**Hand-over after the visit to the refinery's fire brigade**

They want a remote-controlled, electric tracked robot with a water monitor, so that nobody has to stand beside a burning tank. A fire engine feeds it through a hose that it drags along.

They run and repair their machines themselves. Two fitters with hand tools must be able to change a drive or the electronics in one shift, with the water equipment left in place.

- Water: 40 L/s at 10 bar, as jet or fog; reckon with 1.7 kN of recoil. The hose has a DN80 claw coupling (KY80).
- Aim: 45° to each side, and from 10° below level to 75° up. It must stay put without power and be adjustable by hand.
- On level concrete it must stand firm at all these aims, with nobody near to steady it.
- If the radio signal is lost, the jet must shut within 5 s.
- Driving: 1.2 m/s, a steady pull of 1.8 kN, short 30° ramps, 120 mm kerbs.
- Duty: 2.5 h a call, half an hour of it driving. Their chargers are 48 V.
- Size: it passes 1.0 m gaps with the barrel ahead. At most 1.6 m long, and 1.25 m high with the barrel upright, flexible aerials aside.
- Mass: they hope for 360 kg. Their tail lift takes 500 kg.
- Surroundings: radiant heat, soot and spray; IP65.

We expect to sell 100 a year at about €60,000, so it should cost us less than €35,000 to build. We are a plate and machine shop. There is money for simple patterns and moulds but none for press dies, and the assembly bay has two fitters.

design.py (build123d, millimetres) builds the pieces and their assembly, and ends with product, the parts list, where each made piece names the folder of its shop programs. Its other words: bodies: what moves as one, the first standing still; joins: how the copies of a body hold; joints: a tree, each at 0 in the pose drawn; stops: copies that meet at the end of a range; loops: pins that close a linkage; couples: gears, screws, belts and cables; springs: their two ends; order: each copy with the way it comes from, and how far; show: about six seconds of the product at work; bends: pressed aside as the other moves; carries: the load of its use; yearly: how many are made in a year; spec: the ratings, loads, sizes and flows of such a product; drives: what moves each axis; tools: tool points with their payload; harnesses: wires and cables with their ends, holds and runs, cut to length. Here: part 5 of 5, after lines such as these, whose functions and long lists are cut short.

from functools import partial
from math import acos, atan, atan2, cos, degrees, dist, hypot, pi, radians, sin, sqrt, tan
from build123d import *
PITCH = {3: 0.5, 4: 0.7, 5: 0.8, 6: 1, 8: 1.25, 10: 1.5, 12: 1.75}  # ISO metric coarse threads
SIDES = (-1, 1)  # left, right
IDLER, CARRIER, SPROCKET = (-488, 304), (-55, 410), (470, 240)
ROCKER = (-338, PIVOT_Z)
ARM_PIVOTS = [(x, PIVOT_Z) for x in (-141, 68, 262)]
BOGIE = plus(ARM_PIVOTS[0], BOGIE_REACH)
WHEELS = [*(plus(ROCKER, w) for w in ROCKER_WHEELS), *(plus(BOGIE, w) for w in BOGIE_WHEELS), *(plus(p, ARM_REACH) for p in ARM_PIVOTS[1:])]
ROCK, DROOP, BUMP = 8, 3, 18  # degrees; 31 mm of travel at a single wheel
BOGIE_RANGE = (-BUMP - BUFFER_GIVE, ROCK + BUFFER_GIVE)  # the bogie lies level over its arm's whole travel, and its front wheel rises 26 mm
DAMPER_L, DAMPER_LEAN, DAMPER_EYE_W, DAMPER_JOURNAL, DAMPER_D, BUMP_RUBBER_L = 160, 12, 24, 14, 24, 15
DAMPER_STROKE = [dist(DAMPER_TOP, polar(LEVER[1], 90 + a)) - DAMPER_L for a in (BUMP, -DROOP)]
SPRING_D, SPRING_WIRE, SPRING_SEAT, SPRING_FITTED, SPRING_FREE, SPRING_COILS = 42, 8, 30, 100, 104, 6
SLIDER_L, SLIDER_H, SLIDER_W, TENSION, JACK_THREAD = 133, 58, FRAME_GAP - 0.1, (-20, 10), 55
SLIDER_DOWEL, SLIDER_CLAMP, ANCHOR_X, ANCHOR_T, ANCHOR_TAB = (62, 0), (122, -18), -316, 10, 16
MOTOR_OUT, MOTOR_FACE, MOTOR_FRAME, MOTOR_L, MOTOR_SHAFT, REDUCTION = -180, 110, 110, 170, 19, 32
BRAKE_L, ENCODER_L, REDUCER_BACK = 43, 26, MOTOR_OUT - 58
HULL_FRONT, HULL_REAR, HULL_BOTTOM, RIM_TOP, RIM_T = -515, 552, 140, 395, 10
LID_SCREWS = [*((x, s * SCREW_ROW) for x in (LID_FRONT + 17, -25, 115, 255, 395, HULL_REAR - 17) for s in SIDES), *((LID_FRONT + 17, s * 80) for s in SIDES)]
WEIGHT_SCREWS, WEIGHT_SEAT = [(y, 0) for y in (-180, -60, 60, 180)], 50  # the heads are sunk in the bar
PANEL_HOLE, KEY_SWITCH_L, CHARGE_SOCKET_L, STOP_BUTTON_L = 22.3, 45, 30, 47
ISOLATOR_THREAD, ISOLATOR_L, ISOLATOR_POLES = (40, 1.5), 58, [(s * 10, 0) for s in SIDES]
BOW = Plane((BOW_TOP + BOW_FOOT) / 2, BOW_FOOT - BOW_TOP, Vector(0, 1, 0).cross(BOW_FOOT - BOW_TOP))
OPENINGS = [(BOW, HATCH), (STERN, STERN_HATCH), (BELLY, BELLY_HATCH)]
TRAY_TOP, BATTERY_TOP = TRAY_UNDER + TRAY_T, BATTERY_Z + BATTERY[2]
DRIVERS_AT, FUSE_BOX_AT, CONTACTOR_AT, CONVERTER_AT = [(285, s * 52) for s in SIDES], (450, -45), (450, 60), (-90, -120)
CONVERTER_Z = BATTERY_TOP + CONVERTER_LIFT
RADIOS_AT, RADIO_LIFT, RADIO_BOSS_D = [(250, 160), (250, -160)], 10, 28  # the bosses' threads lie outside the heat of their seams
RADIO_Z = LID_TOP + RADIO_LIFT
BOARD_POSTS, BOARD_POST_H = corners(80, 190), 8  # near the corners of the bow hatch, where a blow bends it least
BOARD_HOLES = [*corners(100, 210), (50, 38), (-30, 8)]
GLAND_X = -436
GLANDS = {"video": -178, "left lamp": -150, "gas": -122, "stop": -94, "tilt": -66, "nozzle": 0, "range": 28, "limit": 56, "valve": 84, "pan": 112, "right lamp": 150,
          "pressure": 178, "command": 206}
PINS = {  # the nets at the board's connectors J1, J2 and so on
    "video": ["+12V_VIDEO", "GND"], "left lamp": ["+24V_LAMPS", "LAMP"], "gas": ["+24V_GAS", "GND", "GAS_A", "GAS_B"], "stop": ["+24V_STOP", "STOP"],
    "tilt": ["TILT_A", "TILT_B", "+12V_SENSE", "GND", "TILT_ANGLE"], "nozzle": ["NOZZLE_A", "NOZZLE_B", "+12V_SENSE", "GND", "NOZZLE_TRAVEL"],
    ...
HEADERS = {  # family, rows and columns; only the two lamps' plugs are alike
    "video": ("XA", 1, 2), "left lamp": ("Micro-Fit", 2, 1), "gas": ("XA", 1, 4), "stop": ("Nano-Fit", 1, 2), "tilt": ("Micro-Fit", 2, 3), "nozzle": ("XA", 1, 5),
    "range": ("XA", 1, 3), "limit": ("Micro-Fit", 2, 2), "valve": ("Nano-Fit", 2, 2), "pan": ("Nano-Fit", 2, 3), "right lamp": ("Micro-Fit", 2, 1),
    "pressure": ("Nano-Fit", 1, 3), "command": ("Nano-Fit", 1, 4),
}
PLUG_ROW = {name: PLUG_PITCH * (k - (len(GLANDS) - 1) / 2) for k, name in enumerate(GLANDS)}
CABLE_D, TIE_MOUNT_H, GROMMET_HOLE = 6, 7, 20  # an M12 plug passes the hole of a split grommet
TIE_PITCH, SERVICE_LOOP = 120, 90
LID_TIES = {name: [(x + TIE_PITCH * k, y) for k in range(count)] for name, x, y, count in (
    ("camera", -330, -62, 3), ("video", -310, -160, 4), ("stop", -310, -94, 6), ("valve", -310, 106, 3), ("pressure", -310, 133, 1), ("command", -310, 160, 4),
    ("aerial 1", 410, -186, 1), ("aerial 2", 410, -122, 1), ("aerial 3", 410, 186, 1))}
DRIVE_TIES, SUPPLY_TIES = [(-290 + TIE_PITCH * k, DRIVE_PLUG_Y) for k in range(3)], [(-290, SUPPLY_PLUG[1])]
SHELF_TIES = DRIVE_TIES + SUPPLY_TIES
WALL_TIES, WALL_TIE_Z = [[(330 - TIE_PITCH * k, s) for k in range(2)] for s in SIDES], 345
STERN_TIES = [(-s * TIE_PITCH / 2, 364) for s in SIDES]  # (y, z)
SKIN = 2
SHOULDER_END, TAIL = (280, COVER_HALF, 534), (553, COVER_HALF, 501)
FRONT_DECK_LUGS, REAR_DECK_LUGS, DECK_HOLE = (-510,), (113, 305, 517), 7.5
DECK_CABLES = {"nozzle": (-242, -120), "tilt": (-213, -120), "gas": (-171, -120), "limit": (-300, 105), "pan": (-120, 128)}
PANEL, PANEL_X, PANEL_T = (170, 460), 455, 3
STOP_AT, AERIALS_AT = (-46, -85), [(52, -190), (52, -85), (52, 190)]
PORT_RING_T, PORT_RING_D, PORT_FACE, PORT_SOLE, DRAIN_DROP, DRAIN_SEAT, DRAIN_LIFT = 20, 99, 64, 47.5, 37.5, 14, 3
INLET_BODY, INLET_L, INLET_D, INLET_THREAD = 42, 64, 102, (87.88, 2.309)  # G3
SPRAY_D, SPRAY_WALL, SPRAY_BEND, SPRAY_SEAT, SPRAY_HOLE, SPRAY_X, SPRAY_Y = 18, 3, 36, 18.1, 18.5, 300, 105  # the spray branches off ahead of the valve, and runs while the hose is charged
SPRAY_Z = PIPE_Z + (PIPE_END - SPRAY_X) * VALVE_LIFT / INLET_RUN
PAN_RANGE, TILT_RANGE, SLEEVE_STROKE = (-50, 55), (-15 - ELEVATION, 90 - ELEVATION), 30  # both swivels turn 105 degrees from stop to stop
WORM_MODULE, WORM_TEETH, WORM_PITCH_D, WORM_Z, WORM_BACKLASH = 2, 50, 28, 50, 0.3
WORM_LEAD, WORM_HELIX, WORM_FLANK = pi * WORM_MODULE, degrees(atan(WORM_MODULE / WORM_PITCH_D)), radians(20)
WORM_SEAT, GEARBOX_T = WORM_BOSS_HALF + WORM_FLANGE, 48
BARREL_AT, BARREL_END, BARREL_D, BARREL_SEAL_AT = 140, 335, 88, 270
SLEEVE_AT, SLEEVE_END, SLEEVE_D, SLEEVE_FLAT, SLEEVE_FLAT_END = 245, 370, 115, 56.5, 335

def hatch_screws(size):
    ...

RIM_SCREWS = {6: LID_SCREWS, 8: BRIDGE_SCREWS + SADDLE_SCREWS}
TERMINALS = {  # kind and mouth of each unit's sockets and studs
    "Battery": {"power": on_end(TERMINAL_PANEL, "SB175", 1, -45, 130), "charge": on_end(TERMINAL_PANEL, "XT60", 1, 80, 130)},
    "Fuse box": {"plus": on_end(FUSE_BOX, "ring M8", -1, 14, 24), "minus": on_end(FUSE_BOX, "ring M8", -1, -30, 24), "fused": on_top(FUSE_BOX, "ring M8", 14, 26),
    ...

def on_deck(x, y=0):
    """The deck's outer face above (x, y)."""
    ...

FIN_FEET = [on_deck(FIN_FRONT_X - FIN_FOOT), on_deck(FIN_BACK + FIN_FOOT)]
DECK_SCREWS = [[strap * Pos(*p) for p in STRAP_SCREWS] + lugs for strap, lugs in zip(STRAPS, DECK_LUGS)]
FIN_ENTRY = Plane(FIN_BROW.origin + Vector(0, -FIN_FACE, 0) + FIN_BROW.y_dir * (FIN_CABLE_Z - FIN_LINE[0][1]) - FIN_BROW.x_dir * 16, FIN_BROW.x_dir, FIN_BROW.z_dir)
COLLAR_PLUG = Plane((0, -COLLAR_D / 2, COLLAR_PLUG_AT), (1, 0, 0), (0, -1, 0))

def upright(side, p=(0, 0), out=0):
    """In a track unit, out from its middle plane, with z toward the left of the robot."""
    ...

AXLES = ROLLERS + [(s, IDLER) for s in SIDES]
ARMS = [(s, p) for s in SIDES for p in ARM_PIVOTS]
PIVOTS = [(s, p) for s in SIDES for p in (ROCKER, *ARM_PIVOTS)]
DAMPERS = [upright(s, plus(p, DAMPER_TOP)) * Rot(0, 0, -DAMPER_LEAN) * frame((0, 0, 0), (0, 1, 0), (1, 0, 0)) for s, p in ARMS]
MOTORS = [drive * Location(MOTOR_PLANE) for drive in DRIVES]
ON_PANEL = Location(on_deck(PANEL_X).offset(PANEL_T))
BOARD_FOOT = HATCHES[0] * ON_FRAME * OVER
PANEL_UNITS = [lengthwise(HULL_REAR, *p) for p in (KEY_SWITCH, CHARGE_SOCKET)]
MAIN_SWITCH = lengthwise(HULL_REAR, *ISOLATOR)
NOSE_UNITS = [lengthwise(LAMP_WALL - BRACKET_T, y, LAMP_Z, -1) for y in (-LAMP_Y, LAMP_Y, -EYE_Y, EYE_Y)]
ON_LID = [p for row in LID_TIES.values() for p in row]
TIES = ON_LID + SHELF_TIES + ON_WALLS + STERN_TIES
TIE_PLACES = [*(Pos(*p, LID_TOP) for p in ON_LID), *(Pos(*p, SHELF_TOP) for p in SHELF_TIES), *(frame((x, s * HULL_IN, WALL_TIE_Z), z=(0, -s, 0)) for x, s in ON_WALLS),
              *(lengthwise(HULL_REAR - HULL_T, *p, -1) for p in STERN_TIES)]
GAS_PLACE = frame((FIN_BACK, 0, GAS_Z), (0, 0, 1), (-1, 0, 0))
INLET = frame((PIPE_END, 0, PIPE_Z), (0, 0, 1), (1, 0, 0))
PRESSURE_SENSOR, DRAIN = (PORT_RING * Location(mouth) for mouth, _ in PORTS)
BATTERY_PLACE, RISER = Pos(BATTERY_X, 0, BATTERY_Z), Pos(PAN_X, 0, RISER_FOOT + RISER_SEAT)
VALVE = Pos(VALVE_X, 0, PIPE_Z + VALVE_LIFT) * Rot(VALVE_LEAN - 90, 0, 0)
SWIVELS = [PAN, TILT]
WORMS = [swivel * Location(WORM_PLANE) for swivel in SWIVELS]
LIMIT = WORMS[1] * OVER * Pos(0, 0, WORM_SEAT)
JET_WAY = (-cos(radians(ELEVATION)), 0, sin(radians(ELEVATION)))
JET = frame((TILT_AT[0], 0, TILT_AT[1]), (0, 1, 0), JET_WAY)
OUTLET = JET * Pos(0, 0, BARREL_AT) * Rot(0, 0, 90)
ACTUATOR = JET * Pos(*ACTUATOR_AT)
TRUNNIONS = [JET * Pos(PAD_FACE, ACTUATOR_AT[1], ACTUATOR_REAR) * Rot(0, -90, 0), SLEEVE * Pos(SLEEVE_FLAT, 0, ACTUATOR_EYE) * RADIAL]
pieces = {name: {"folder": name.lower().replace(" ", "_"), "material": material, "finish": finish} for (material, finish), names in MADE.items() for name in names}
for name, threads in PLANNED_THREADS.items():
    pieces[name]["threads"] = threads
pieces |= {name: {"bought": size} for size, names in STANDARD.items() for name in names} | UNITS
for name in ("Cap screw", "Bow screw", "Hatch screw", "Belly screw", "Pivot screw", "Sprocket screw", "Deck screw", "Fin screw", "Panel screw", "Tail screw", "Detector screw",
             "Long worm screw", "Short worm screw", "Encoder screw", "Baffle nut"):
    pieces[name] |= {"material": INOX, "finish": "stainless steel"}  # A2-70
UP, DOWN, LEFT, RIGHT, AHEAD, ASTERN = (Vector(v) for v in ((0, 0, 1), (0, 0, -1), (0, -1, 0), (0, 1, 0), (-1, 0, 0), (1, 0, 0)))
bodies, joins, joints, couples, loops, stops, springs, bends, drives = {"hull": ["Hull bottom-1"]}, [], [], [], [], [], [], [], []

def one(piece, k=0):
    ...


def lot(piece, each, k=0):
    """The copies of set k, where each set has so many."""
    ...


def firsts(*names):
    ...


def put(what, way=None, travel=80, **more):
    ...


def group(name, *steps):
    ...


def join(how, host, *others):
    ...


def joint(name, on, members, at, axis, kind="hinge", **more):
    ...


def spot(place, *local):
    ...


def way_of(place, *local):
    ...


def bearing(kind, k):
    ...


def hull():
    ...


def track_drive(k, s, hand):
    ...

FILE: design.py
def track_unit(k, s, hand):
    out, plates, track = RIGHT * s, lot("Frame plate", 2, k), one("Track", k)
    steps, outer, inner = [], [], []

    def wheel(name, on, boss, centre):
        """An axle with its bearings in the boss; the inner disc follows when the frame is shut, the outer one after the track."""
        n = AXLES.index((s, centre))
        axle, clip, rings, nuts = one("Axle", n), one("Wheel circlip", n), [bearing("Wheel", 2 * n + i) for i in range(2)], lot("Axle nut", 2, n)
        discs, tyres = (lot("Idler disc", 2, k), []) if centre == IDLER else (lot("Wheel disc", 2, n), lot("Tyre", 2, n))
        members = [axle, *discs, *tyres, *nuts, *(r[0] for r in rings)]
        for i, (way, later) in enumerate(((out, outer), (-out, inner))):
            if tyres:
                join("overmould", discs[i], tyres[i])
                later.append(group(f"{name} disc {i + 1}", put(discs[i]), put(tyres[i], way)))  # the tyre is vulcanised on in its mould
            later.extend([put(f"@{name} disc {i + 1}" if tyres else discs[i], way), put(nuts[i], way)])
        for cap, way, later in [(n, out, outer)] + [(len(AXLES) + k, -out, inner)] * (centre == IDLER):
            members += [one("Wheel cap", cap), *lot("Cap screw", 4, cap)]
            later.extend([put(one("Wheel cap", cap), way), put(lot("Cap screw", 4, cap), way)])
        join("press", axle, *(r[0] for r in rings))
        join("press", boss, *(r[1] for r in rings))
        join("snap", boss, clip)
        bodies.setdefault(on, []).extend([clip, *(r[1] for r in rings)])
        joint(name, on, members, upright(s, centre).position, LEFT)
        couples.append({"follows": name, "drive": f"{hand} sprocket", "between": [(tyres or discs)[0], one("Sprocket", k)], "belt": track})
        # No force passes the balls: the first bearing is pressed by its outer ring and backed at its inner ring for the axle, the second by both rings
        return [put(part, LEFT, 100) for part in (rings[1], axle, rings[0], clip)]

    def bushed(hub, n):
        bushes = lot("Bush", 2, n)
        join("press", hub, *bushes)
        return bushes, [put(bushes[0], LEFT), put(bushes[1], RIGHT)]

    def pinned(n):
        return [put(lot(piece, 2, n)[i], way) for piece in ("Pivot washer", "Pivot screw") for i, way in enumerate((LEFT, RIGHT))]

    def balance(name, on, beam, hub, n, centre, first, stop, travel, **more):
        bosses = [one("Wheel boss", 6 * k + first + i) for i in range(2)]
        bushes, pressing = bushed(hub, n)
        join("weld", beam, hub, *bosses)  # TIG, in a jig
        joint(name, on, [beam, hub, *bosses, *bushes], upright(s, centre).position, LEFT, range=travel, holds_by="load", **more)
        stops.extend({"joint": name, "at": end, "between": [beam, stop]} for end in travel)
        axles = [step for i in range(2) for step in wheel(f"{hand} wheel {first + i + 1}", name, bosses[i], WHEELS[first + i])]
        steps.append(group(name, put(beam), put([hub, *bosses], LEFT), *pressing, *axles))

    balance(f"{hand} rocker", "hull", one("Rocker", k), one("Pivot hub", 4 * k), 4 * k, ROCKER, 0, one("Rocker spring", k), (-ROCK, ROCK))
    join("press", one("Pivot pin", len(PIVOTS) + k), one("Rocker spring", k))
    for i, pivot in enumerate(ARM_PIVOTS):
        name, n, hub = f"{hand} arm {i + 1}", 3 * k + i, one("Pivot hub", 4 * k + i + 1)
        cheeks = lot("Arm cheek", 2, 2 * k + i - 1) if i else lot("Bogie arm cheek", 2, k)
        tubes = [hub] + [one("Wheel boss", 6 * k + 3 + i)] * (i > 0)
        pins = [n] if i else [n, len(ARMS) + k]
        damper = [one(f"Damper {part}", n) for part in ("body", "rod", "spring", "buffer")]
        bushes, pressing = bushed(hub, 4 * k + i + 1)
        for cheek in cheeks:
            join("weld", cheek, *tubes)  # TIG, in a jig
        for pin in pins:
            join("snap", one("Clevis pin", pin), one("E-clip", pin))
        clevis, clips = ([one(piece, pin) for pin in pins] for piece in ("Clevis pin", "E-clip"))
        joint(name, "hull", [*cheeks, *tubes, *bushes, *clevis, *clips], upright(s, pivot).position, LEFT, range=[-DROOP, BUMP])
        joint(f"{hand} damper {i + 1}", "hull", damper[::2], DAMPERS[n].position, LEFT, range=[-4, 4])
        joint(f"{hand} damper rod {i + 1}", f"{hand} damper {i + 1}", damper[1::2], DAMPERS[n].position, way_of(DAMPERS[n], 0, 0, 1), "slide", range=DAMPER_STROKE)
        loops.append({"between": [f"{hand} damper rod {i + 1}", name], "at": spot(DAMPERS[n], 0, 0, DAMPER_L), "axis": LEFT})
        stops.extend({"joint": name, "at": end, "between": damper[:2]} for end in (-DROOP, BUMP))
        bends.append([damper[3], damper[0]])
        springs.append({"copy": damper[2], "from": [f"{hand} damper {i + 1}", spot(DAMPERS[n], 0, 0, SPRING_SEAT)],
                        "to": [f"{hand} damper rod {i + 1}", spot(DAMPERS[n], 0, 0, SPRING_SEAT + SPRING_FITTED)]})
        if i:
            carried = wheel(f"{hand} wheel {4 + i}", name, tubes[1], WHEELS[3 + i])
        else:
            beam, buffer = one("Bogie beam", k), one("Bogie buffer", k)
            balance(f"{hand} bogie", name, beam, one("Bogie hub", k), len(PIVOTS) + k, BOGIE, 2, buffer, BOGIE_RANGE, after={name: BUMP})  # its arm rises as a wheel climbs
            bends.append([buffer, beam])
            bodies[name] += [buffer, one("Bogie pin", k), *lot("Pivot washer", 2, len(PIVOTS) + k), *lot("Pivot screw", 2, len(PIVOTS) + k)]
            carried = [group(f"{hand} buffered bogie", put(f"@{hand} bogie"), put(buffer, LEFT)), put(f"@{hand} buffered bogie", DOWN, 120),
                       put(one("Bogie pin", k), LEFT), *pinned(len(PIVOTS) + k)]
        steps.append(group(name, put(cheeks[0]), put(tubes, LEFT), put(cheeks[1], LEFT), *pressing, *carried, put(damper, UP), put(clevis, RIGHT), put(clips, AHEAD, 15)))

    slider, dowel, jack, anchor, clamp = (one(n, k) for n in ("Idler slider", "Slider dowel", "Jack screw", "Jack anchor", "Clamp bolt"))
    join("press", slider, dowel)
    joint(f"{hand} tensioner", "hull", [slider, dowel, clamp, one("Clamp nut", k)], upright(s, IDLER).position, AHEAD, "slide", range=TENSION, holds_by=[clamp, plates[1 - k]])
    joint(f"{hand} jack screw", "hull", [jack, *lot("Jack nut", 2, k)], upright(s, (ANCHOR_X, IDLER[1])).position, ASTERN, range=[t * 360 / PITCH[12] for t in TENSION])
    couples.append({"follows": f"{hand} tensioner", "drive": f"{hand} jack screw", "ratio": PITCH[12] / 360, "between": [slider, jack]})
    stops.extend({"joint": f"{hand} tensioner", "at": end, "between": [dowel, plates[0]]} for end in TENSION)
    idler = wheel(f"{hand} idler", f"{hand} tensioner", slider, IDLER)
    carrier = wheel(f"{hand} carrier roller", "hull", one("Carrier boss", k), CARRIER)
    sleeves = lot("Damper sleeve", 6, k)
    return [
        *steps,
        group(f"{hand} slider", put(slider), put(dowel, LEFT), *idler),
        group(f"{hand} tensioner", put(anchor), put(jack, ASTERN, 100), *(put(nut, AHEAD) for nut in lot("Jack nut", 2, k)), put(f"@{hand} slider", AHEAD)),
        group(f"{hand} carrier", put(one("Carrier boss", k)), *carrier),
        group(f"{hand} track unit", put(plates[0]), put([*lot("Frame spacer", 6, k), *lot("Pivot pin", 4, k), one("Pivot pin", len(PIVOTS) + k)], LEFT),
              put(sleeves[1::2] + [one("Rocker spring", k)], LEFT), *(put(f"@{hand} {part}", LEFT, 130) for part in ("carrier", "tensioner", "rocker", "arm 1", "arm 2", "arm 3")),
              put(sleeves[::2], LEFT), put(plates[1], LEFT), *(step for n in range(4) for step in pinned(4 * k + n)), *pinned(len(PIVOTS) + 2 + k),
              put(lot("Damper bolt", 3, k) + [clamp], out, 110), put(lot("Damper nut", 3, k) + [one("Clamp nut", k)], -out), *inner),
        put(f"@{hand} track unit", out, 160), put(lot("Post", 4, k), out, 130), put(lot("Mount washer", 2, k), out), put(lot("Mount bolt", 2, k), out, 130),
        put(track, out, 170), *outer,  # the track is hooked on the sprocket and laid round with the idler drawn back, then tensioned
    ]


def tie_mounts(places):
    return [one("Tie mount", TIES.index(p)) for p in places]


def electrics():
    on_walls = [tie_mounts(row) for row in WALL_TIES]
    for side, mounts in zip(lot("Hull side", 2), on_walls):
        join("glue", side, *mounts)
    join("glue", one("Battery clamp"), *tie_mounts(SHELF_TIES))
    join("glue", one("Hull bottom"), *tie_mounts(STERN_TIES))
    standoffs, posts, board_standoffs = lot("Converter standoff", 2), lot("Board post", len(BOARD_POSTS)), lot("Board standoff", len(BOARD_HOLES))
    rubber_mounts = [[one(f"Board mount {part}", k) for part in ("foot", "rubber", "cap")] for k in range(len(posts))]
    hatches, seals = firsts("Hatch", "Stern hatch", "Belly hatch"), firsts("Hatch seal", "Stern seal", "Belly seal")
    join("press", one("Battery clamp"), *standoffs, *lot("Battery nut", 4))
    join("press", one("Board tray"), *board_standoffs)
    join("weld", hatches[0], *posts)  # TIG, in a jig
    for hatch, seal in zip(hatches, seals):
        join("glue", hatch, seal)

    def shut(k, hatch, screw):
        wall, size = OPENINGS[k]
        return [put(part, wall.z_dir, 280) for part in (hatch, lot(screw, len(hatch_screws(size))))]

    return [
        group("power tray", put(one("Power tray")), put([*lot("Motor driver", 2), *firsts("Fuse box", "Contactor")], UP), put(lot("Unit screw", 8), UP)),
        put("@power tray", path=[UP * 28, ASTERN * 420]), put(lot("Tray screw", 4), UP, 260),
        put(lot("Gland", len(GLANDS)), UP), put(one("Breather"), UP), put(firsts("Key switch", "Charge socket", "Isolator"), ASTERN, 120),
        put(lot("Panel nut", 2), path=[AHEAD * 60, LEFT * 80, UP * 100]), put(one("Isolator nut"), path=[AHEAD * 70, RIGHT * 80, UP * 100]),
        group("shelf", put(one("Battery clamp")), put(standoffs, DOWN, 170), put(lot("Battery nut", 4), UP), put(one("Converter"), UP), put(lot("Converter screw", 2), UP)),
        put("@shelf", UP, 260), put(tie_mounts(SHELF_TIES), UP), put(on_walls[0], RIGHT), put(on_walls[1], LEFT), put(tie_mounts(STERN_TIES), AHEAD), put(lot("Tray screw", 4, 1), UP, 260),
        group("board tray", put(one("Board tray")), put(board_standoffs, BOW.z_dir)),
        group("controller", put(hatches[0]), *(put(part, -BOW.z_dir, 160) for part in (
            posts, seals[0], *rubber_mounts, "@board tray", lot("Board tray screw", len(posts)), one("Control board"), lot("Board screw", len(BOARD_HOLES))))),
        group("stern hatch", put(hatches[1]), put(seals[1], AHEAD)),
        group("belly hatch", put(hatches[2]), put(seals[2], UP)),
        put(one("Battery"), DOWN, 280), put(lot("Battery screw", 4), DOWN, 280),  # the tracks stand on two ramps, and a trolley jack lifts the battery in
        group("lamps", put(one("Lamp bracket")), put(lot("Lamp", 2) + firsts("Camera", "Range sensor"), AHEAD), put(lot("Stem nut", 4), ASTERN)),
        put("@lamps", UP), put(lot("Bracket screw", 4), UP, 110),
        *shut(0, "@controller", "Bow screw"), *shut(1, "@stern hatch", "Hatch screw"), *shut(2, "@belly hatch", "Belly screw"),  # the board is plugged outside the hull
    ]


def lid_and_feed_pipe():
    elbow, flange, saddle, nipple, *valve = firsts("Feed elbow", "Feed flange", "Pipe saddle", "Inlet nipple", "Valve body", "Valve disc")
    front, rear, ring, union, spray = firsts("Feed pipe", "Inlet pipe", "Port ring", "Spray union", "Spray pipe")
    branches, drain = lot("Spray branch", 2), firsts("Drain valve", "Drain poppet")
    joint("valve", "hull", valve[1:], VALVE.position, way_of(VALVE, 0, 0, 1), range=[0, 90])
    drives.append({"joint": "valve", "by": valve, "rated": 50, "peak": 50, "speed": 30})
    joint("drain", "hull", drain[1:], DRAIN.position, RIGHT, "slide", range=[0, DRAIN_LIFT], holds_by="load")
    stops.extend({"joint": "drain", "at": end, "between": drain} for end in (0, DRAIN_LIFT))
    join("glue", one("Lid"), *tie_mounts(ON_LID))
    join("glue", *firsts("Hull rim", "Lid gasket"))
    join("weld", one("Lid"), *lot("Radio boss", 4))
    join("weld", front, ring, valve[0])  # only the valve's two ends are welded on; its middle is bolted between them afterwards
    join("weld", rear, valve[0], saddle, nipple, *branches)  # TIG, tested at 15 bar
    join("weld", elbow, ring, flange)
    join("crimp", union, branches[0], spray)  # its nuts swage a cutting ring onto each tube
    join("weld", one("Riser"), *firsts("Riser flange", "Socket"))
    return [
        put(one("Lid gasket"), UP, 120), put(lot("Small stop washer", len(RIM_SCREWS[6])) + lot("Large stop washer", len(RIM_SCREWS[8])), UP, 120),
        group("lid", put(one("Lid")), put(lot("Radio boss", 4), UP)), put("@lid", UP, 120), put(lot("Lid screw", len(LID_SCREWS)), UP, 120),
        put(tie_mounts(ON_LID) + firsts("Command radio", "Video radio"), UP, 120), put(lot("Radio screw", 4), UP, 120),
        group("feed pipe", put(front), put(ring, AHEAD), put(elbow, AHEAD), put(flange, UP), put(valve, ASTERN), put(rear, ASTERN), put(branches[0], LEFT), put(branches[1], RIGHT),
              put(saddle, DOWN), put(nipple, ASTERN), put(one("Hose coupling"), ASTERN), put(drain, RIGHT), put(one("Pressure sensor"), RIGHT), put(union, AHEAD)),
        group("pan union", put(one("Socket")), put(one("Union nut"), DOWN)),
        group("riser", put(one("Riser flange")), put(one("Riser"), UP), put("@pan union", UP)),
        group("waterway", put(one("Monitor bridge")), put("@feed pipe", ASTERN, 240), put(one("Flange gasket"), UP), put("@riser", UP),
              put(lot("Flange nut", 8)[::7], ASTERN), put(lot("Flange bolt", 8), UP, 230), put(lot("Flange nut", 8)[1:7], DOWN, 120), put(spray, AHEAD, 600)),
        put("@waterway", UP, 120), put(lot("Bridge screw", 6) + lot("Saddle screw", 2), UP, 330),
    ]


def cover():
    deck, front, rear, nose, panel, spine, back = firsts("Deck", "Front deck", "Rear deck", "Nose plate", "Aerial panel", "Fin spine", "Fin back")
    flanks, fin_sides = firsts("Left flank", "Right flank"), firsts("Left fin side", "Right fin side")
    cheeks, tails, grommets = lot("Cover cheek", 2), lot("Tail plate", 2), lot("Grommet", len(DECK_CABLES) + 1)
    bars, straps, feet = lot("Deck bar", 2), lot("Deck strap", 2), lot("Fin foot", 2)
    lug_rows = FRONT_DECK_LUGS + REAR_DECK_LUGS
    join("weld", deck, *cheeks, *straps)  # TIG corner seams, ground flush
    join("weld", rear, *bars)
    join("weld", nose, *flanks, *lot("Cover lug", 2))
    for k, (flank, cheek, tail, fin_side) in enumerate(zip(flanks, cheeks, tails, fin_sides)):
        join("weld", flank, cheek, tail)
        join("weld", fin_side, spine, back, *feet)
        for n, x in enumerate(lug_rows, 1):  # the lugs are tacked while screwed to their deck
            join("weld", cheek if x < SHOULDER_END[0] else flank, one("Cover lug", 2 * n + k))
    join("weld", spine, back, feet[0])
    join("weld", back, feet[1])
    join("press", rear, *lot("Clinch nut", 6))
    for k, bar in enumerate(bars):
        join("press", bar, *lot("Fin nut", 2, k))
    join("snap", deck, *grommets[:-1])
    join("snap", spine, grommets[-1])
    square = on_deck(PANEL_X).z_dir
    whips = [*([whip] for whip in lot("Short whip", 2)), firsts("Long whip", "Whip coil")]
    return [
        group("cover", put(deck), put(straps, DOWN), put(cheeks[0], LEFT), put(cheeks[1], RIGHT), put(flanks, DOWN, 160), put(nose, AHEAD), put(tails, ASTERN),
              put(lot("Cover lug", 2 + 2 * len(lug_rows)), DOWN, 220)),
        put("@cover", UP, 340), put(lot("Nose screw", 2), DOWN, 260), put(lot("Tail screw", 4), ASTERN, 130),
        *(put(grommet, on_deck(*p).z_dir) for grommet, p in zip(grommets, DECK_CABLES.values())),
        group("rear deck", put(rear), put(bars, DOWN, 120), put(lot("Clinch nut", 6), -square), *(put(lot("Fin nut", 2, i), -foot.z_dir) for i, foot in enumerate(FIN_FEET))),
        put(front, UP), put("@rear deck", UP),
        *(put(lot("Deck screw", 2, k), way_of(place, 0, 0, 1)) for k, place in enumerate((DECK_SCREWS[0] + DECK_SCREWS[1])[::2])),
        put(lot("Sprinkler", 2), UP),  # with thread sealant
        group("fin", put(spine), put(back, ASTERN), put(fin_sides[0], LEFT), put(fin_sides[1], RIGHT), put(feet, DOWN), put(grommets[-1], FIN_ENTRY.z_dir),
              put(one("Gas detector"), path=[AHEAD * 70, DOWN * 300]), put(lot("Detector screw", 2), ASTERN)),
        put("@fin", UP, 200), *(put(lot("Fin screw", 2, i), foot.z_dir, 20) for i, foot in enumerate(FIN_FEET)),
        group("aerial panel", put(panel), put(one("Stop button"), square), put(one("Panel nut", 2), -square),
              *(put([one("Aerial base", i), one("Aerial coil", i), *whip], square) for i, whip in enumerate(whips)), put(lot("Aerial nut", 3), -square)),
        put("@aerial panel", square, 450), put(lot("Panel screw", 6), square, 700),
    ]


def swivel(k, name, on, carried):
    """The lined housing, the steps that build a swivel on a link's spigot, those that add its drive and its handwheel, and the copies that stay with the housing."""
    back, along, outward = way_of(SWIVELS[k], 0, 0, -1), way_of(WORMS[k], 0, 0, 1), way_of(SWIVELS[k], 1, 0, 0)
    housing, cap, spigot, ring, clip, spacer, gear, key, worm, motor, output = (one(n, k) for n in (
        "Swivel housing", "Swivel cap", "Spigot", "Swivel O-ring", "Swivel circlip", "Gear spacer", "Worm wheel", "Gear key", "Worm", "Gearmotor", "Gearmotor output"))
    lower, upper, bushes = bearing("Lower", k), bearing("Upper", k), lot("Worm bearing", 2, k)
    liner, dowel, seal, stop = (one(n, k) for n in ("Seal liner", "Union pin", "Union O-ring", "Stop screw"))
    thrust, travel = [bearing("Thrust", 2 * k + i) for i in range(2)], TILT_RANGE if k else PAN_RANGE
    stalk, wheel, pins = one(f"{name.title()} stalk"), one("Handwheel", k), [one("Stalk pin", k), one("Handwheel pin", k)]
    join("press", spigot, lower[0], upper[0])
    join("press", housing, lower[1], upper[1], liner, dowel)
    join("snap", spigot, clip)
    join("press", stalk, *pins)
    joint(name, on, [spigot, ring, one("Cap O-ring", k), clip, spacer, gear, key, lower[0], upper[0], *carried], SWIVELS[k].position, RIGHT if k else UP, range=travel)
    stops.extend({"joint": name, "at": end, "between": [spacer, stop]} for end in travel)
    joint(f"{name} worm", on, [worm, output, one("Worm key", k), stalk, wheel, *pins, *(t[0] for t in thrust)], WORMS[k].position, along)
    couples.append({"follows": f"{name} worm", "drive": name, "ratio": WORM_TEETH * (1 if k else -1), "between": [worm, gear]})
    drives.append({"joint": name, "by": [motor, output], "rated": 65, "peak": 90, "speed": 9})  # after the worm's friction, which also holds the axis; peak at the bridge's 3.5 A
    steps = [put(one("Cap O-ring", k), back, 140), put(cap, back, 140), put(upper, back, 120), put(key, outward), put(spacer, back, 110), put(gear, back), put(lower, back),
             put(clip, back), put(ring, back), put(f"@{name} housing", back, 130), put(stop, along), put(thrust[1], -along, 120), put(bushes[1], -along, 120)]  # the housing goes on warm, and is packed with waterproof grease
    lined = group(f"{name} housing", put(housing), put([liner, dowel], back), put(seal, back))
    drive = [put(worm, along, 210, lead=WORM_LEAD, at=WORMS[k].position), put(thrust[0], along), put(bushes[0], along), put(one("Worm key", k), outward),
             put([motor, output], along), put(lot("Long worm screw", 4, k), along, 100), put(lot("Encoder screw", 3, k), along)]
    by_hand = [put(stalk, -along), put(pins[0], outward, 20), put(wheel, -along), put(pins[1], outward)]
    return lined, steps, drive, by_hand, [housing, cap, liner, dowel, seal, stop, lower[1], upper[1], *(t[1] for t in thrust), *bushes, motor, *lot("Long worm screw", 4, k),
                                          *lot("Encoder screw", 3, k), *(one(n, k) for n in ("Socket", "Union nut", "Lock screw"))]


def monitor():
    jet, tail, above = Vector(JET_WAY), way_of(LIMIT, 0, 0, 1), way_of(LIMIT, 1, 0, 0)
    neck, loop, elbow, socket, barrel, sleeve, box, rotor, guard = firsts(
        "Neck elbow", "Return bend", "Outlet elbow", "Outlet socket", "Barrel", "Sleeve", "Limit switch box", "Limit switch rotor", "Limit switch guard")
    *case, ram = firsts("Actuator", "Actuator eye", "Actuator clevis", "Actuator rod")
    trunnions = [[one(n, k) for n in ("Trunnion", "Trunnion washer", "Trunnion screw")] for k in range(2)]
    join("weld", neck, one("Spigot"), loop)  # TIG, tested at 15 bar
    join("weld", loop, one("Socket", 1))
    join("weld", elbow, one("Spigot", 1), socket)
    join("snap", barrel, *lot("Guide ring", 2))
    pan_lined, pan, pan_drive, pan_by_hand, _ = swivel(0, "pan", "hull", [neck, loop, box, guard, *lot("Long worm screw", 4, 2)])
    nozzle = [barrel, *firsts("Barrel O-ring", "Barrel screw", "Spider", "Stem", "Baffle", "Joint gasket", "Collar plug"), *lot("Baffle nut", 2), *lot("Guide ring", 2)]
    tilt_lined, tilt, tilt_drive, tilt_by_hand, tilt_housing = swivel(1, "tilt", "pan", [elbow, socket, *nozzle, *case, *trunnions[0]])
    bodies["pan"] += tilt_housing
    bodies["tilt worm"] += [rotor, one("Collar screw")]
    joint("sleeve", "tilt", [sleeve, ram, *trunnions[1]], spot(JET, 0, 0, SLEEVE_AT), jet, "slide", range=[-SLEEVE_STROKE, 0])
    drives.append({"joint": "sleeve", "by": [case[0], ram], "rated": 750, "peak": 750, "speed": 7})
    sideways = [way_of(t, 0, 0, 1) for t in TRUNNIONS]
    return [
        group("stem", put(one("Stem")), put(one("Spider"), -jet), put(one("Baffle nut"), -jet)),
        group("nozzle", put(barrel), put("@stem", -jet, 280), put(one("Baffle"), jet), put(one("Baffle nut", 1), jet), put(one("Barrel O-ring"), jet, 130),
              put(lot("Guide ring", 2), jet, 130), put(sleeve, jet, 150), put(one("Collar plug"), way_of(JET, *COLLAR_PLUG.z_dir))),
        pan_lined, tilt_lined, group("tilt union", put(one("Socket", 1)), put(one("Union nut", 1), RIGHT)),
        group("tilt link", put(elbow), put(one("Spigot", 1), RIGHT), put(socket, jet), *tilt),
        group("pan link", put(neck), put(one("Spigot"), DOWN), put(loop, RIGHT), put("@tilt union", LEFT, 300), *pan, put(lot("Short worm screw", 4), LEFT, 110)),
        # Each housing drops onto its pin; its union nut is run up with a pin spanner, and locked
        put("@pan link", UP, 350), put(one("Lock screw"), ASTERN),
        put("@tilt link", path=[LEFT * 40, AHEAD * 400]), put(one("Lock screw", 1), above, 200),
        group("limit switch", put([box, rotor]), put(guard, tail, 100)), put("@limit switch", above, 250), put(lot("Long worm screw", 4, 2), tail, 100),
        *pan_drive, *tilt_drive, put(one("Collar screw"), above, 110),
        put(one("Joint gasket"), jet), put("@nozzle", jet), put(one("Barrel screw"), way_of(OUTLET, 1, 0, 0)),
        put(trunnions[0][0], sideways[0]), group("actuator", put([*case, ram]), put(trunnions[1][0], -sideways[1])), put("@actuator", LEFT),
        *(put(part, way) for t, way in zip(trunnions, sideways) for part in t[1:]), *pan_by_hand, *tilt_by_hand,
    ]


HANDS = list(zip(range(2), SIDES, ("left", "right")))
order = [*hull(), *(step for side in HANDS for step in track_drive(*side)), *(step for side in HANDS for step in track_unit(*side)),
         *electrics(), *lid_and_feed_pipe(), *cover(), *monitor(),
         *(put(part, RIGHT * s) for k, s, _ in HANDS for part in (one("Side plate", k), lot("Side plate screw", 4, k))),
         put(one("Nose weight"), AHEAD, 120), put(lot("Weight screw", len(WEIGHT_SCREWS)), AHEAD, 130)]

# 48 V, 80 A: battery, with its own 150 A fuse > isolator on the stern > fuse box. With the isolator off, no bare stud is live.
# 48 V, 75 A: 100 A fuse > contactor > both motor drivers (36 A each).  48 V, 5 A: 10 A fuse > key switch > converter.
# 24 V, 8 A: converter > control board.  12 V, 1 A and 3.3 V, 0.1 A: regulators on the board.
# Stop circuit, lamps, range sensor, gas detector, pressure sensor, valve, video and position sensors each have a fuse there.
# Charging, 12 A: socket > the battery's fused BMS port.
# Traction motors, their Hall sensors, encoders and brakes: each on its motor driver, which the board commands by CAN ("Drive control"). That bus never leaves the hull.
# Pan, tilt (2.5 A) and nozzle (1.2 A): a DRV8871 each on the board; their position sensors share their cables, and a broken core reads under 1 V; the tilt limits are board inputs.
# Gas detector and main valve (2.5 A): an RS-485 line each, whose transceiver bears 60 V. So a burnt cable above the deck stops neither the tracks nor the valve.
# Lamps: a MOSFET on the board.  Range and pressure sensor: analogue inputs.  Command radio: serial port.  Camera: straight to the video radio.
# Stop button: in series with the coils of the contactor and of the board's relay. Pressed, it takes the supply from all six drives: the brakes close and the valve shuts itself.
# The controller can drop that relay alone, which shuts the valve without its data line while the tracks drive on.
harnesses = []
COLOURS = ("brown", "blue", "black", "white", "grey", "pink")
# Round plugs to IEC 61076-2 and IEC 60947-5-2 have the supply, or a switch's common, on pin 1 and 0 V on pin 3; one of three poles has no pin 2
ROUND_PINS = {"M8 3": (1, 3, 4), "M12 4": (1, 3, 4, 2), **dict.fromkeys(("M8 5", "M12 5"), (2, 4, 1, 3, 5))}  # core by core
ROUND_COLOURS = {1: "brown", 2: "white", 3: "blue", 4: "black", 5: "grey"}


def end_at(copy, place, port, leaves=None, **more):
    """The end of a harness at a unit's socket or stud."""
    kind, mouth = TERMINALS[copy.rsplit("-", 1)[0]][port]
    mouth = place * mouth.location
    out, row = (way_of(mouth, 0, 0, 1), way_of(mouth, 1, 0, 0)) if leaves is None else (leaves, way_of(mouth, 0, 0, 1))
    return {"on": copy, "by": kind, "at": mouth.position, "out": out, "row": row, **more}


def lead(copy, at, out, by="lead", **more):
    return {"on": copy, "by": by, "at": at, "out": out, **more}


def on_board(name, **more):
    return {"board": one("Control board"), "ref": f"J{list(PINS).index(name) + 1}", "out": -BOW.x_dir if name in GLANDS else -BOW.z_dir, **more}


def tied(row, d=CABLE_D, **more):
    """The ties along a row of mounts, with the lengths between them."""
    ties = [{"tie": one("Tie mount", n), "at": spot(TIE_PLACES[n], 0, 0, TIE_MOUNT_H + d / 2), "along": way_of(TIE_PLACES[n], 1, 0, 0), **more} for n in map(TIES.index, row)]
    return [item for tie in ties for item in (TIE_PITCH + 1, tie)][1:]


def harness(name, after, *runs, **conductors):
    """Runs list ends and holds, with the free lengths and points between them; a run may close with its cover."""
    stations = {}
    for item in (item for run in runs for item in run if isinstance(item, dict)):
        stations.setdefault(id(item), (f"n{len(stations) + 1}", item))

    def label(item):
        return stations[id(item)][0] if isinstance(item, dict) else item

    harnesses.append({
        "name": name, "after": after,
        "ends": {key: item for key, item in stations.values() if "along" not in item}, "holds": {key: item for key, item in stations.values() if "along" in item},
        "runs": [{"via": [label(i) for i in run[:-1]], "cover": run[-1]} if isinstance(run[-1], str) else [label(i) for i in run] for run in runs],
        "wires": [[net, f"{label(a)}.{i}", f"{label(b)}.{j}", size, amps] for net, a, i, b, j, size, amps in conductors.get("wires", [])],
        "cables": [{**conductors["cable"], "from": label(runs[0][0]), "to": label(runs[0][-1])}] if "cable" in conductors else []})


def jacket(kind, nets, amps, d=CABLE_D, colour="black", plug=None):
    """A cable wired pin to pin, unless it ends in a round plug; its first two cores carry the current."""
    pins = ROUND_PINS.get(plug, range(1, len(nets) + 1))
    colours = [ROUND_COLOURS[pin] for pin in pins] if plug in ROUND_PINS else COLOURS
    return {"kind": f"{len(nets)}x{kind} {colour}", "d": d, "finish": f"{colour} plastic", "cores": [[net, str(k + 1), str(pins[k]), colours[k], amps if k < 2 else 0.05] for k, net in enumerate(nets)]}


def power_wiring():
    fitted = one("Battery screw", 3)
    battery, fuses, contactor = (partial(end_at, one(name), place) for name, place in (
        ("Battery", BATTERY_PLACE), ("Fuse box", Pos(*FUSE_BOX_AT, TRAY_TOP)), ("Contactor", Pos(*CONTACTOR_AT, TRAY_TOP))))
    converter = partial(end_at, one("Converter"), Pos(*CONVERTER_AT, CONVERTER_Z))
    drivers = [partial(end_at, one("Motor driver", k), Pos(*p, TRAY_TOP)) for k, p in enumerate(DRIVERS_AT)]

    def link(name, net, size, amps, *run):
        harness(name, fitted, run, wires=[(net, run[0], 1, run[-1], 1, f"{size} mm2 silicone {'black' if net == 'GND' else 'red'}", amps)])

    positive, switched = (lead(one("Isolator"), spot(MAIN_SWITCH, *p, 3 - ISOLATOR_L), AHEAD, "ferrule") for p in ISOLATOR_POLES)
    plug, negative, fork = battery("power"), fuses("minus", UP), {"at": (310, -50, 290), "along": ASTERN}
    harness("Battery lead", fitted, [plug, 235, fork, "sleeve"], [fork, 270, positive, "sleeve"], [fork, 155, negative],
            wires=[("+48V", plug, 1, positive, 1, "25 mm2 silicone red", 80), ("GND", plug, 2, negative, 1, "25 mm2 silicone black", 80)])
    link("Isolator to fuse", "+48V_MAIN", 25, 80, switched, 275, fuses("plus", UP))
    link("Fuse to contactor", "+48V_FUSED", 25, 75, fuses("fused", RIGHT), 54, contactor("in", LEFT))
    link("Left driver plus", "+48V_DRIVE", 16, 36, contactor("left", AHEAD), 130, (380, 4, 228), drivers[0]("plus", ASTERN))
    link("Right driver plus", "+48V_DRIVE", 16, 36, contactor("right", AHEAD), 84, drivers[1]("plus", ASTERN))
    link("Left driver minus", "GND", 16, 36, fuses("left", AHEAD), 78, drivers[0]("minus", ASTERN))
    link("Right driver minus", "GND", 16, 36, fuses("right", AHEAD), 102, drivers[1]("minus", ASTERN))
    for (k, s, hand), driver in zip(HANDS, drivers):
        name, inboard, stator = hand.title(), LEFT * s, one("Motor stator", k)
        outlet = spot(MOTORS[k], MOTOR_FRAME / 2 + 8, 0, MOTOR_L / 2)
        for i, phase in enumerate("UVW"):
            link(f"{name} motor {phase}", f"{name}_{phase}", 10, 36, lead(stator, outlet + DOWN * 24 + ASTERN * 18 * (i - 1), inboard), 50, driver(phase, -inboard))
        harness(f"{name} motor sensors", fitted, [lead(stator, outlet + UP * 24, inboard), 105, driver("sensors")],
                cable=jacket("0.25 cable", [f"{name}_{n}" for n in ("5V", "0V", "HALL_U", "HALL_V", "HALL_W", "NTC")], 0.05, 5))
        harness(f"{name} brake", fitted, [lead(one("Motor brake", k), spot(MOTORS[k], 51.5, 0, MOTOR_L + 25), inboard), 125 - 8 * s, driver("brake")],
                cable=jacket("0.5 cable", [f"{name}_BRAKE{n}" for n in "+-"], 0.5, 4.5))
        harness(f"{name} encoder", fitted, [lead(one("Motor encoder", k), spot(MOTORS[k], 29, 0, MOTOR_L + BRAKE_L + ENCODER_L / 2), inboard), 150 - 8 * s, (152, s * 96, 216), driver("encoder")],
                cable=jacket("0.14 screened cable", [f"{name}_ENCODER_{n}" for n in ("5V", "0V", "A", "B")], 0.05, 4))

    plug, inlet, fork = fuses("control"), converter("in"), {"at": (420, -130, 340), "along": AHEAD + LEFT}
    key = lead(one("Key switch"), spot(PANEL_UNITS[0], 0, 0, -KEY_SWITCH_L), AHEAD, "ferrule", row=RIGHT, pitch=8)
    harness("Control supply", fitted, [key, 155, *tied(STERN_TIES), 155, fork, "braid"], [plug, 155, fork, "braid"], [fork, 155, *tied(WALL_TIES[0], 7), 270, inlet, "braid"],
            wires=[("+48V_CONTROL", plug, 1, key, 1, "1.5 mm2 red", 5), ("+48V_KEY", key, 2, inlet, 1, "1.5 mm2 orange", 5), ("GND", plug, 2, inlet, 2, "1.5 mm2 black", 5)])
    port, socket = battery("charge"), lead(one("Charge socket"), spot(PANEL_UNITS[1], 0, 0, -CHARGE_SOCKET_L), AHEAD, "ferrule", row=RIGHT, pitch=8)
    harness("Charging", fitted, [socket, 195, *tied(WALL_TIES[1], 8), 260, (140, 160, 315), port, "braid"],
            wires=[("CHARGE+", socket, 1, port, 1, "2.5 mm2 red", 12), ("CHARGE-", socket, 2, port, 2, "2.5 mm2 black", 12)])
    outlet, supply = converter("out", keyed="male at the output, female at the input"), on_board("supply")
    harness("Board supply", fitted, [outlet, 140, *tied(SUPPLY_TIES), 300, (-370, -90, 320), (-385, -25, 255), supply], wires=[("+24V_IN", outlet, 1, supply, 1, "AWG16 red", 8), ("GND", outlet, 2, supply, 2, "AWG16 black", 8)])
    plug, coil, buses, fork = on_board("drives"), contactor("coil"), [driver("bus", keyed="blue housing") for driver in drivers], {"at": (170, 30, 305), "along": ASTERN}
    harness("Drive control", fitted, [plug, 300, (-385, 90, 255), (-370, 20, 320), *tied(DRIVE_TIES), 230, fork, "braid"], [fork, 350, coil], *([fork, 135, bus, "twisted"] for bus in buses),
            wires=[("STOP", plug, 1, coil, 1, "AWG20 red", 0.4), ("COIL", plug, 5, coil, 2, "AWG20 blue", 0.4),
                   *((net, plug, 4 * k + i + 2, bus, i + 1, f"AWG22 {colour}", 0.05)
                     for k, bus in enumerate(buses) for i, (net, colour) in enumerate((("CANH", "yellow"), ("CANL", "green"), ("GND", "black"))))])

def outside_wiring():
    """The cables are led through their glands and plugged into the board, with slack to draw the bow hatch; each is laid on as its unit is fitted."""
    lid_shut, panel_on, monitor_on = one("Radio screw", 3), "@aerial panel", one("Handwheel pin", 1)
    command, video = (partial(end_at, one(name), Pos(*p, RADIO_Z), after=lid_shut) for name, p in zip(("Command radio", "Video radio"), RADIOS_AT))

    def from_board(name, kind, amps, inside, *onward, colour="black"):
        gland = {"by": one("Gland", list(GLANDS).index(name)), "at": (GLAND_X, GLANDS[name], RIM_TOP + 13), "along": UP}
        loop = (-385, (GLANDS[name] + spot(BOARD_FOOT, 0, PLUG_ROW[name]).Y) / 2, 335)
        plug = on_board(name, fitted_in_place=True, keyed="{} housing {} x {}".format(*HEADERS[name]))
        harness(f"{name.capitalize()} cable", one("Bracket screw", 3), [plug, inside + SERVICE_LOOP, loop, gland, *onward],
                cable=jacket(kind, PINS[name], amps, colour=colour, plug=onward[-1]["by"]))

    def over_lid(name, d=CABLE_D):
        return tied(LID_TIES[name], d, after=lid_shut)

    def grommet(n, plane, after):
        return {"by": one("Grommet", n), "at": plane.offset(-SKIN / 2).origin, "along": plane.z_dir, "after": after}

    def stem(copy, n):
        return lead(copy, spot(NOSE_UNITS[n], 0, 0, -14), ASTERN)

    def moving(copy, place, **more):
        return end_at(copy, place, "cable", after=monitor_on, **more)

    deck = {name: grommet(n, on_deck(*p), one("Grommet", n)) for n, (name, p) in enumerate(DECK_CABLES.items())}
    gearmotors = [worm * Pos(0, 0, WORM_SEAT) for worm in WORMS]
    from_board("left lamp", "0.75 cable", 0.45, 200, 80, stem(one("Lamp"), 0))
    from_board("right lamp", "0.75 cable", 0.45, 200, 80, stem(one("Lamp", 1), 1))
    from_board("range", "0.5 cable", 0.05, 170, 80, stem(one("Range sensor"), 3))
    from_board("video", "0.5 cable", 0.65, 205, 150, *over_lid("video"), 115, video("supply"))
    from_board("command", "0.34 twisted pair cable", 0.2, 220, 160, *over_lid("command"), 105, command("data"))
    from_board("valve", "0.5 twisted pair cable", 2.5, 180, 150, *over_lid("valve"), 175, end_at(one("Valve body"), VALVE, "cable", after="@waterway"))
    from_board("pressure", "0.34 screened cable", 0.02, 210, 175, *over_lid("pressure"), 180, end_at(one("Pressure sensor"), PRESSURE_SENSOR, "cable", after="@waterway", exit=AHEAD))
    from_board("stop", "0.5 cable", 0.4, 190, 155, *over_lid("stop"), 190,
               lead(one("Stop button"), spot(ON_PANEL, *STOP_AT, -STOP_BUTTON_L), way_of(ON_PANEL, 0, 0, -1), "ferrule", row=RIGHT, pitch=8, after=panel_on))
    from_board("gas", "0.34 silicone twisted pair cable", 0.1, 195, 390, (-400, -140, 505), (-300, -152, 522), (-215, -142, 530), deck["gas"],
               405, (-150, -112, 650), (-85, -85, 690), (10, -20, 675), grommet(len(DECK_CABLES), FIN_ENTRY, "@fin"),
               135, end_at(one("Gas detector"), GAS_PLACE, "cable", after=one("Gas detector")), colour="grey")
    from_board("pan", "0.5 silicone robot cable", 2.5, 185, 440, (-400, 118, 505), (-280, 130, 526), (-180, 130, 526), deck["pan"], 120, moving(one("Gearmotor"), gearmotors[0]))
    from_board("tilt", "0.5 silicone robot cable", 2.5, 185, 365, (-400, -100, 505), (-300, -134, 526), (-240, -132, 532), deck["tilt"],
               545, (-235, -118, 628), (-335, -80, 605), (-420, 20, 592), (-455, 130, 630), moving(one("Gearmotor", 1), gearmotors[1], exit=way_of(gearmotors[1], -1, 0, 0)))
    from_board("nozzle", "0.5 silicone robot cable", 1.2, 170, 365, (-415, -30, 510), (-330, -98, 535), (-270, -118, 540), deck["nozzle"],
               660, (-262, -145, 625), (-335, -205, 560), (-430, -185, 580), (-445, -110, 670), moving(one("Actuator"), ACTUATOR), colour="grey")
    from_board("limit", "0.5 silicone robot cable", 0.05, 160, 260, (-410, 80, 510), (-340, 100, 530), deck["limit"],
               330, (-310, 140, 635), (-275, 215, 650), (-262, 200, 715), moving(one("Limit switch box"), LIMIT), colour="grey")
    video_in = video("camera", fitted_in_place=True)
    harness("Camera cable", lid_shut, [stem(one("Camera"), 2), 175, *over_lid("camera"), 265, (0, -94, 424), video_in],
            cable=jacket("0.34 screened cable", ["CAMERA_12V", "CAMERA_0V", "VIDEO+", "VIDEO-"], 0.15, plug=video_in["by"]))
    for k, radio in enumerate((video("aerial 1"), video("aerial 2"), command("aerial 1"))):
        harness(f"Aerial lead {k + 1}", lid_shut, [radio, 92, *over_lid(f"aerial {k + 1}", 2.5), 175, end_at(one("Aerial base", k), ON_PANEL * Pos(*AERIALS_AT[k]), "cable", after=panel_on)],
                cable={"kind": "coax RG316", "d": 2.5, "amps": 0.2})


power_wiring()
outside_wiring()

RECOIL, WATER_IN = 1700, spot(INLET, 0, 0, INLET_L + 20)
product = {
    "name": "Tracked firefighting robot with water monitor",
    "yearly": 100,
    "pieces": pieces, "bodies": bodies, "joins": joins, "joints": joints, "stops": stops, "loops": loops, "couples": couples, "springs": springs, "bends": bends,
    "drives": drives, "order": order, "harnesses": harnesses,
    "tools": [{"on": "Barrel-1", "at": spot(JET, 0, 0, SLEEVE_END), "payload_kg": 2}],  # the water in the nozzle; the recoil passes through both axes
    # On a flat floor the robot's own weight holds the recoil of 40 L/s at 10 bar at every aim. On a slope, or if the pump gives more, the controller throttles
    # the valve by pressure, inclinometer, pan, tilt and sleeve; a lost signal, a dead sensor or a rising nose shuts the valve in 3 s
    "carries": [{"on": ["Barrel-1"], "newtons": RECOIL, "way": -Vector(JET_WAY)}],
    "show": [
        {"move": {"left sprocket": 240, "right sprocket": 240}, "seconds": 1.2},
        {"move": {"left sprocket": 330, "right sprocket": 150}, "seconds": 0.7},
        {"light": True, "seconds": 0.2},
        {"move": {"valve": 90, "drain": DRAIN_LIFT}, "seconds": 0.2},
        {"move": {"pan": 50, "tilt": -40}, "seconds": 1.2},
        {"move": {"pan": -50, "tilt": 30, "sleeve": -SLEEVE_STROKE}, "seconds": 1.8},
        {"move": {"pan": 0, "tilt": 0, "sleeve": 0}, "seconds": 1.2},
    ],
    "spec": {
        "grams": 360000,
        "volts": 48, "run_hours": 2.5, "ip": 65,
        "loads": [{"on": "Barrel-1", "newtons": RECOIL, "way": ASTERN, "at": JET.position}],  # a level jet at full pressure
        "flows": [{"of": "water", "bar": 10, "in": WATER_IN, "out": spot(JET, 0, 40, BARREL_END + 12), "open": {"valve": 90, "drain": DRAIN_LIFT}, "shut": {"valve": 0}},
                  {"of": "water", "bar": 10, "in": WATER_IN, "out": (SPRAY_X - 200, -SPRAY_Y, SPRAY_Z), "open": {"valve": 0}}],  # the cooling spray
    },
}
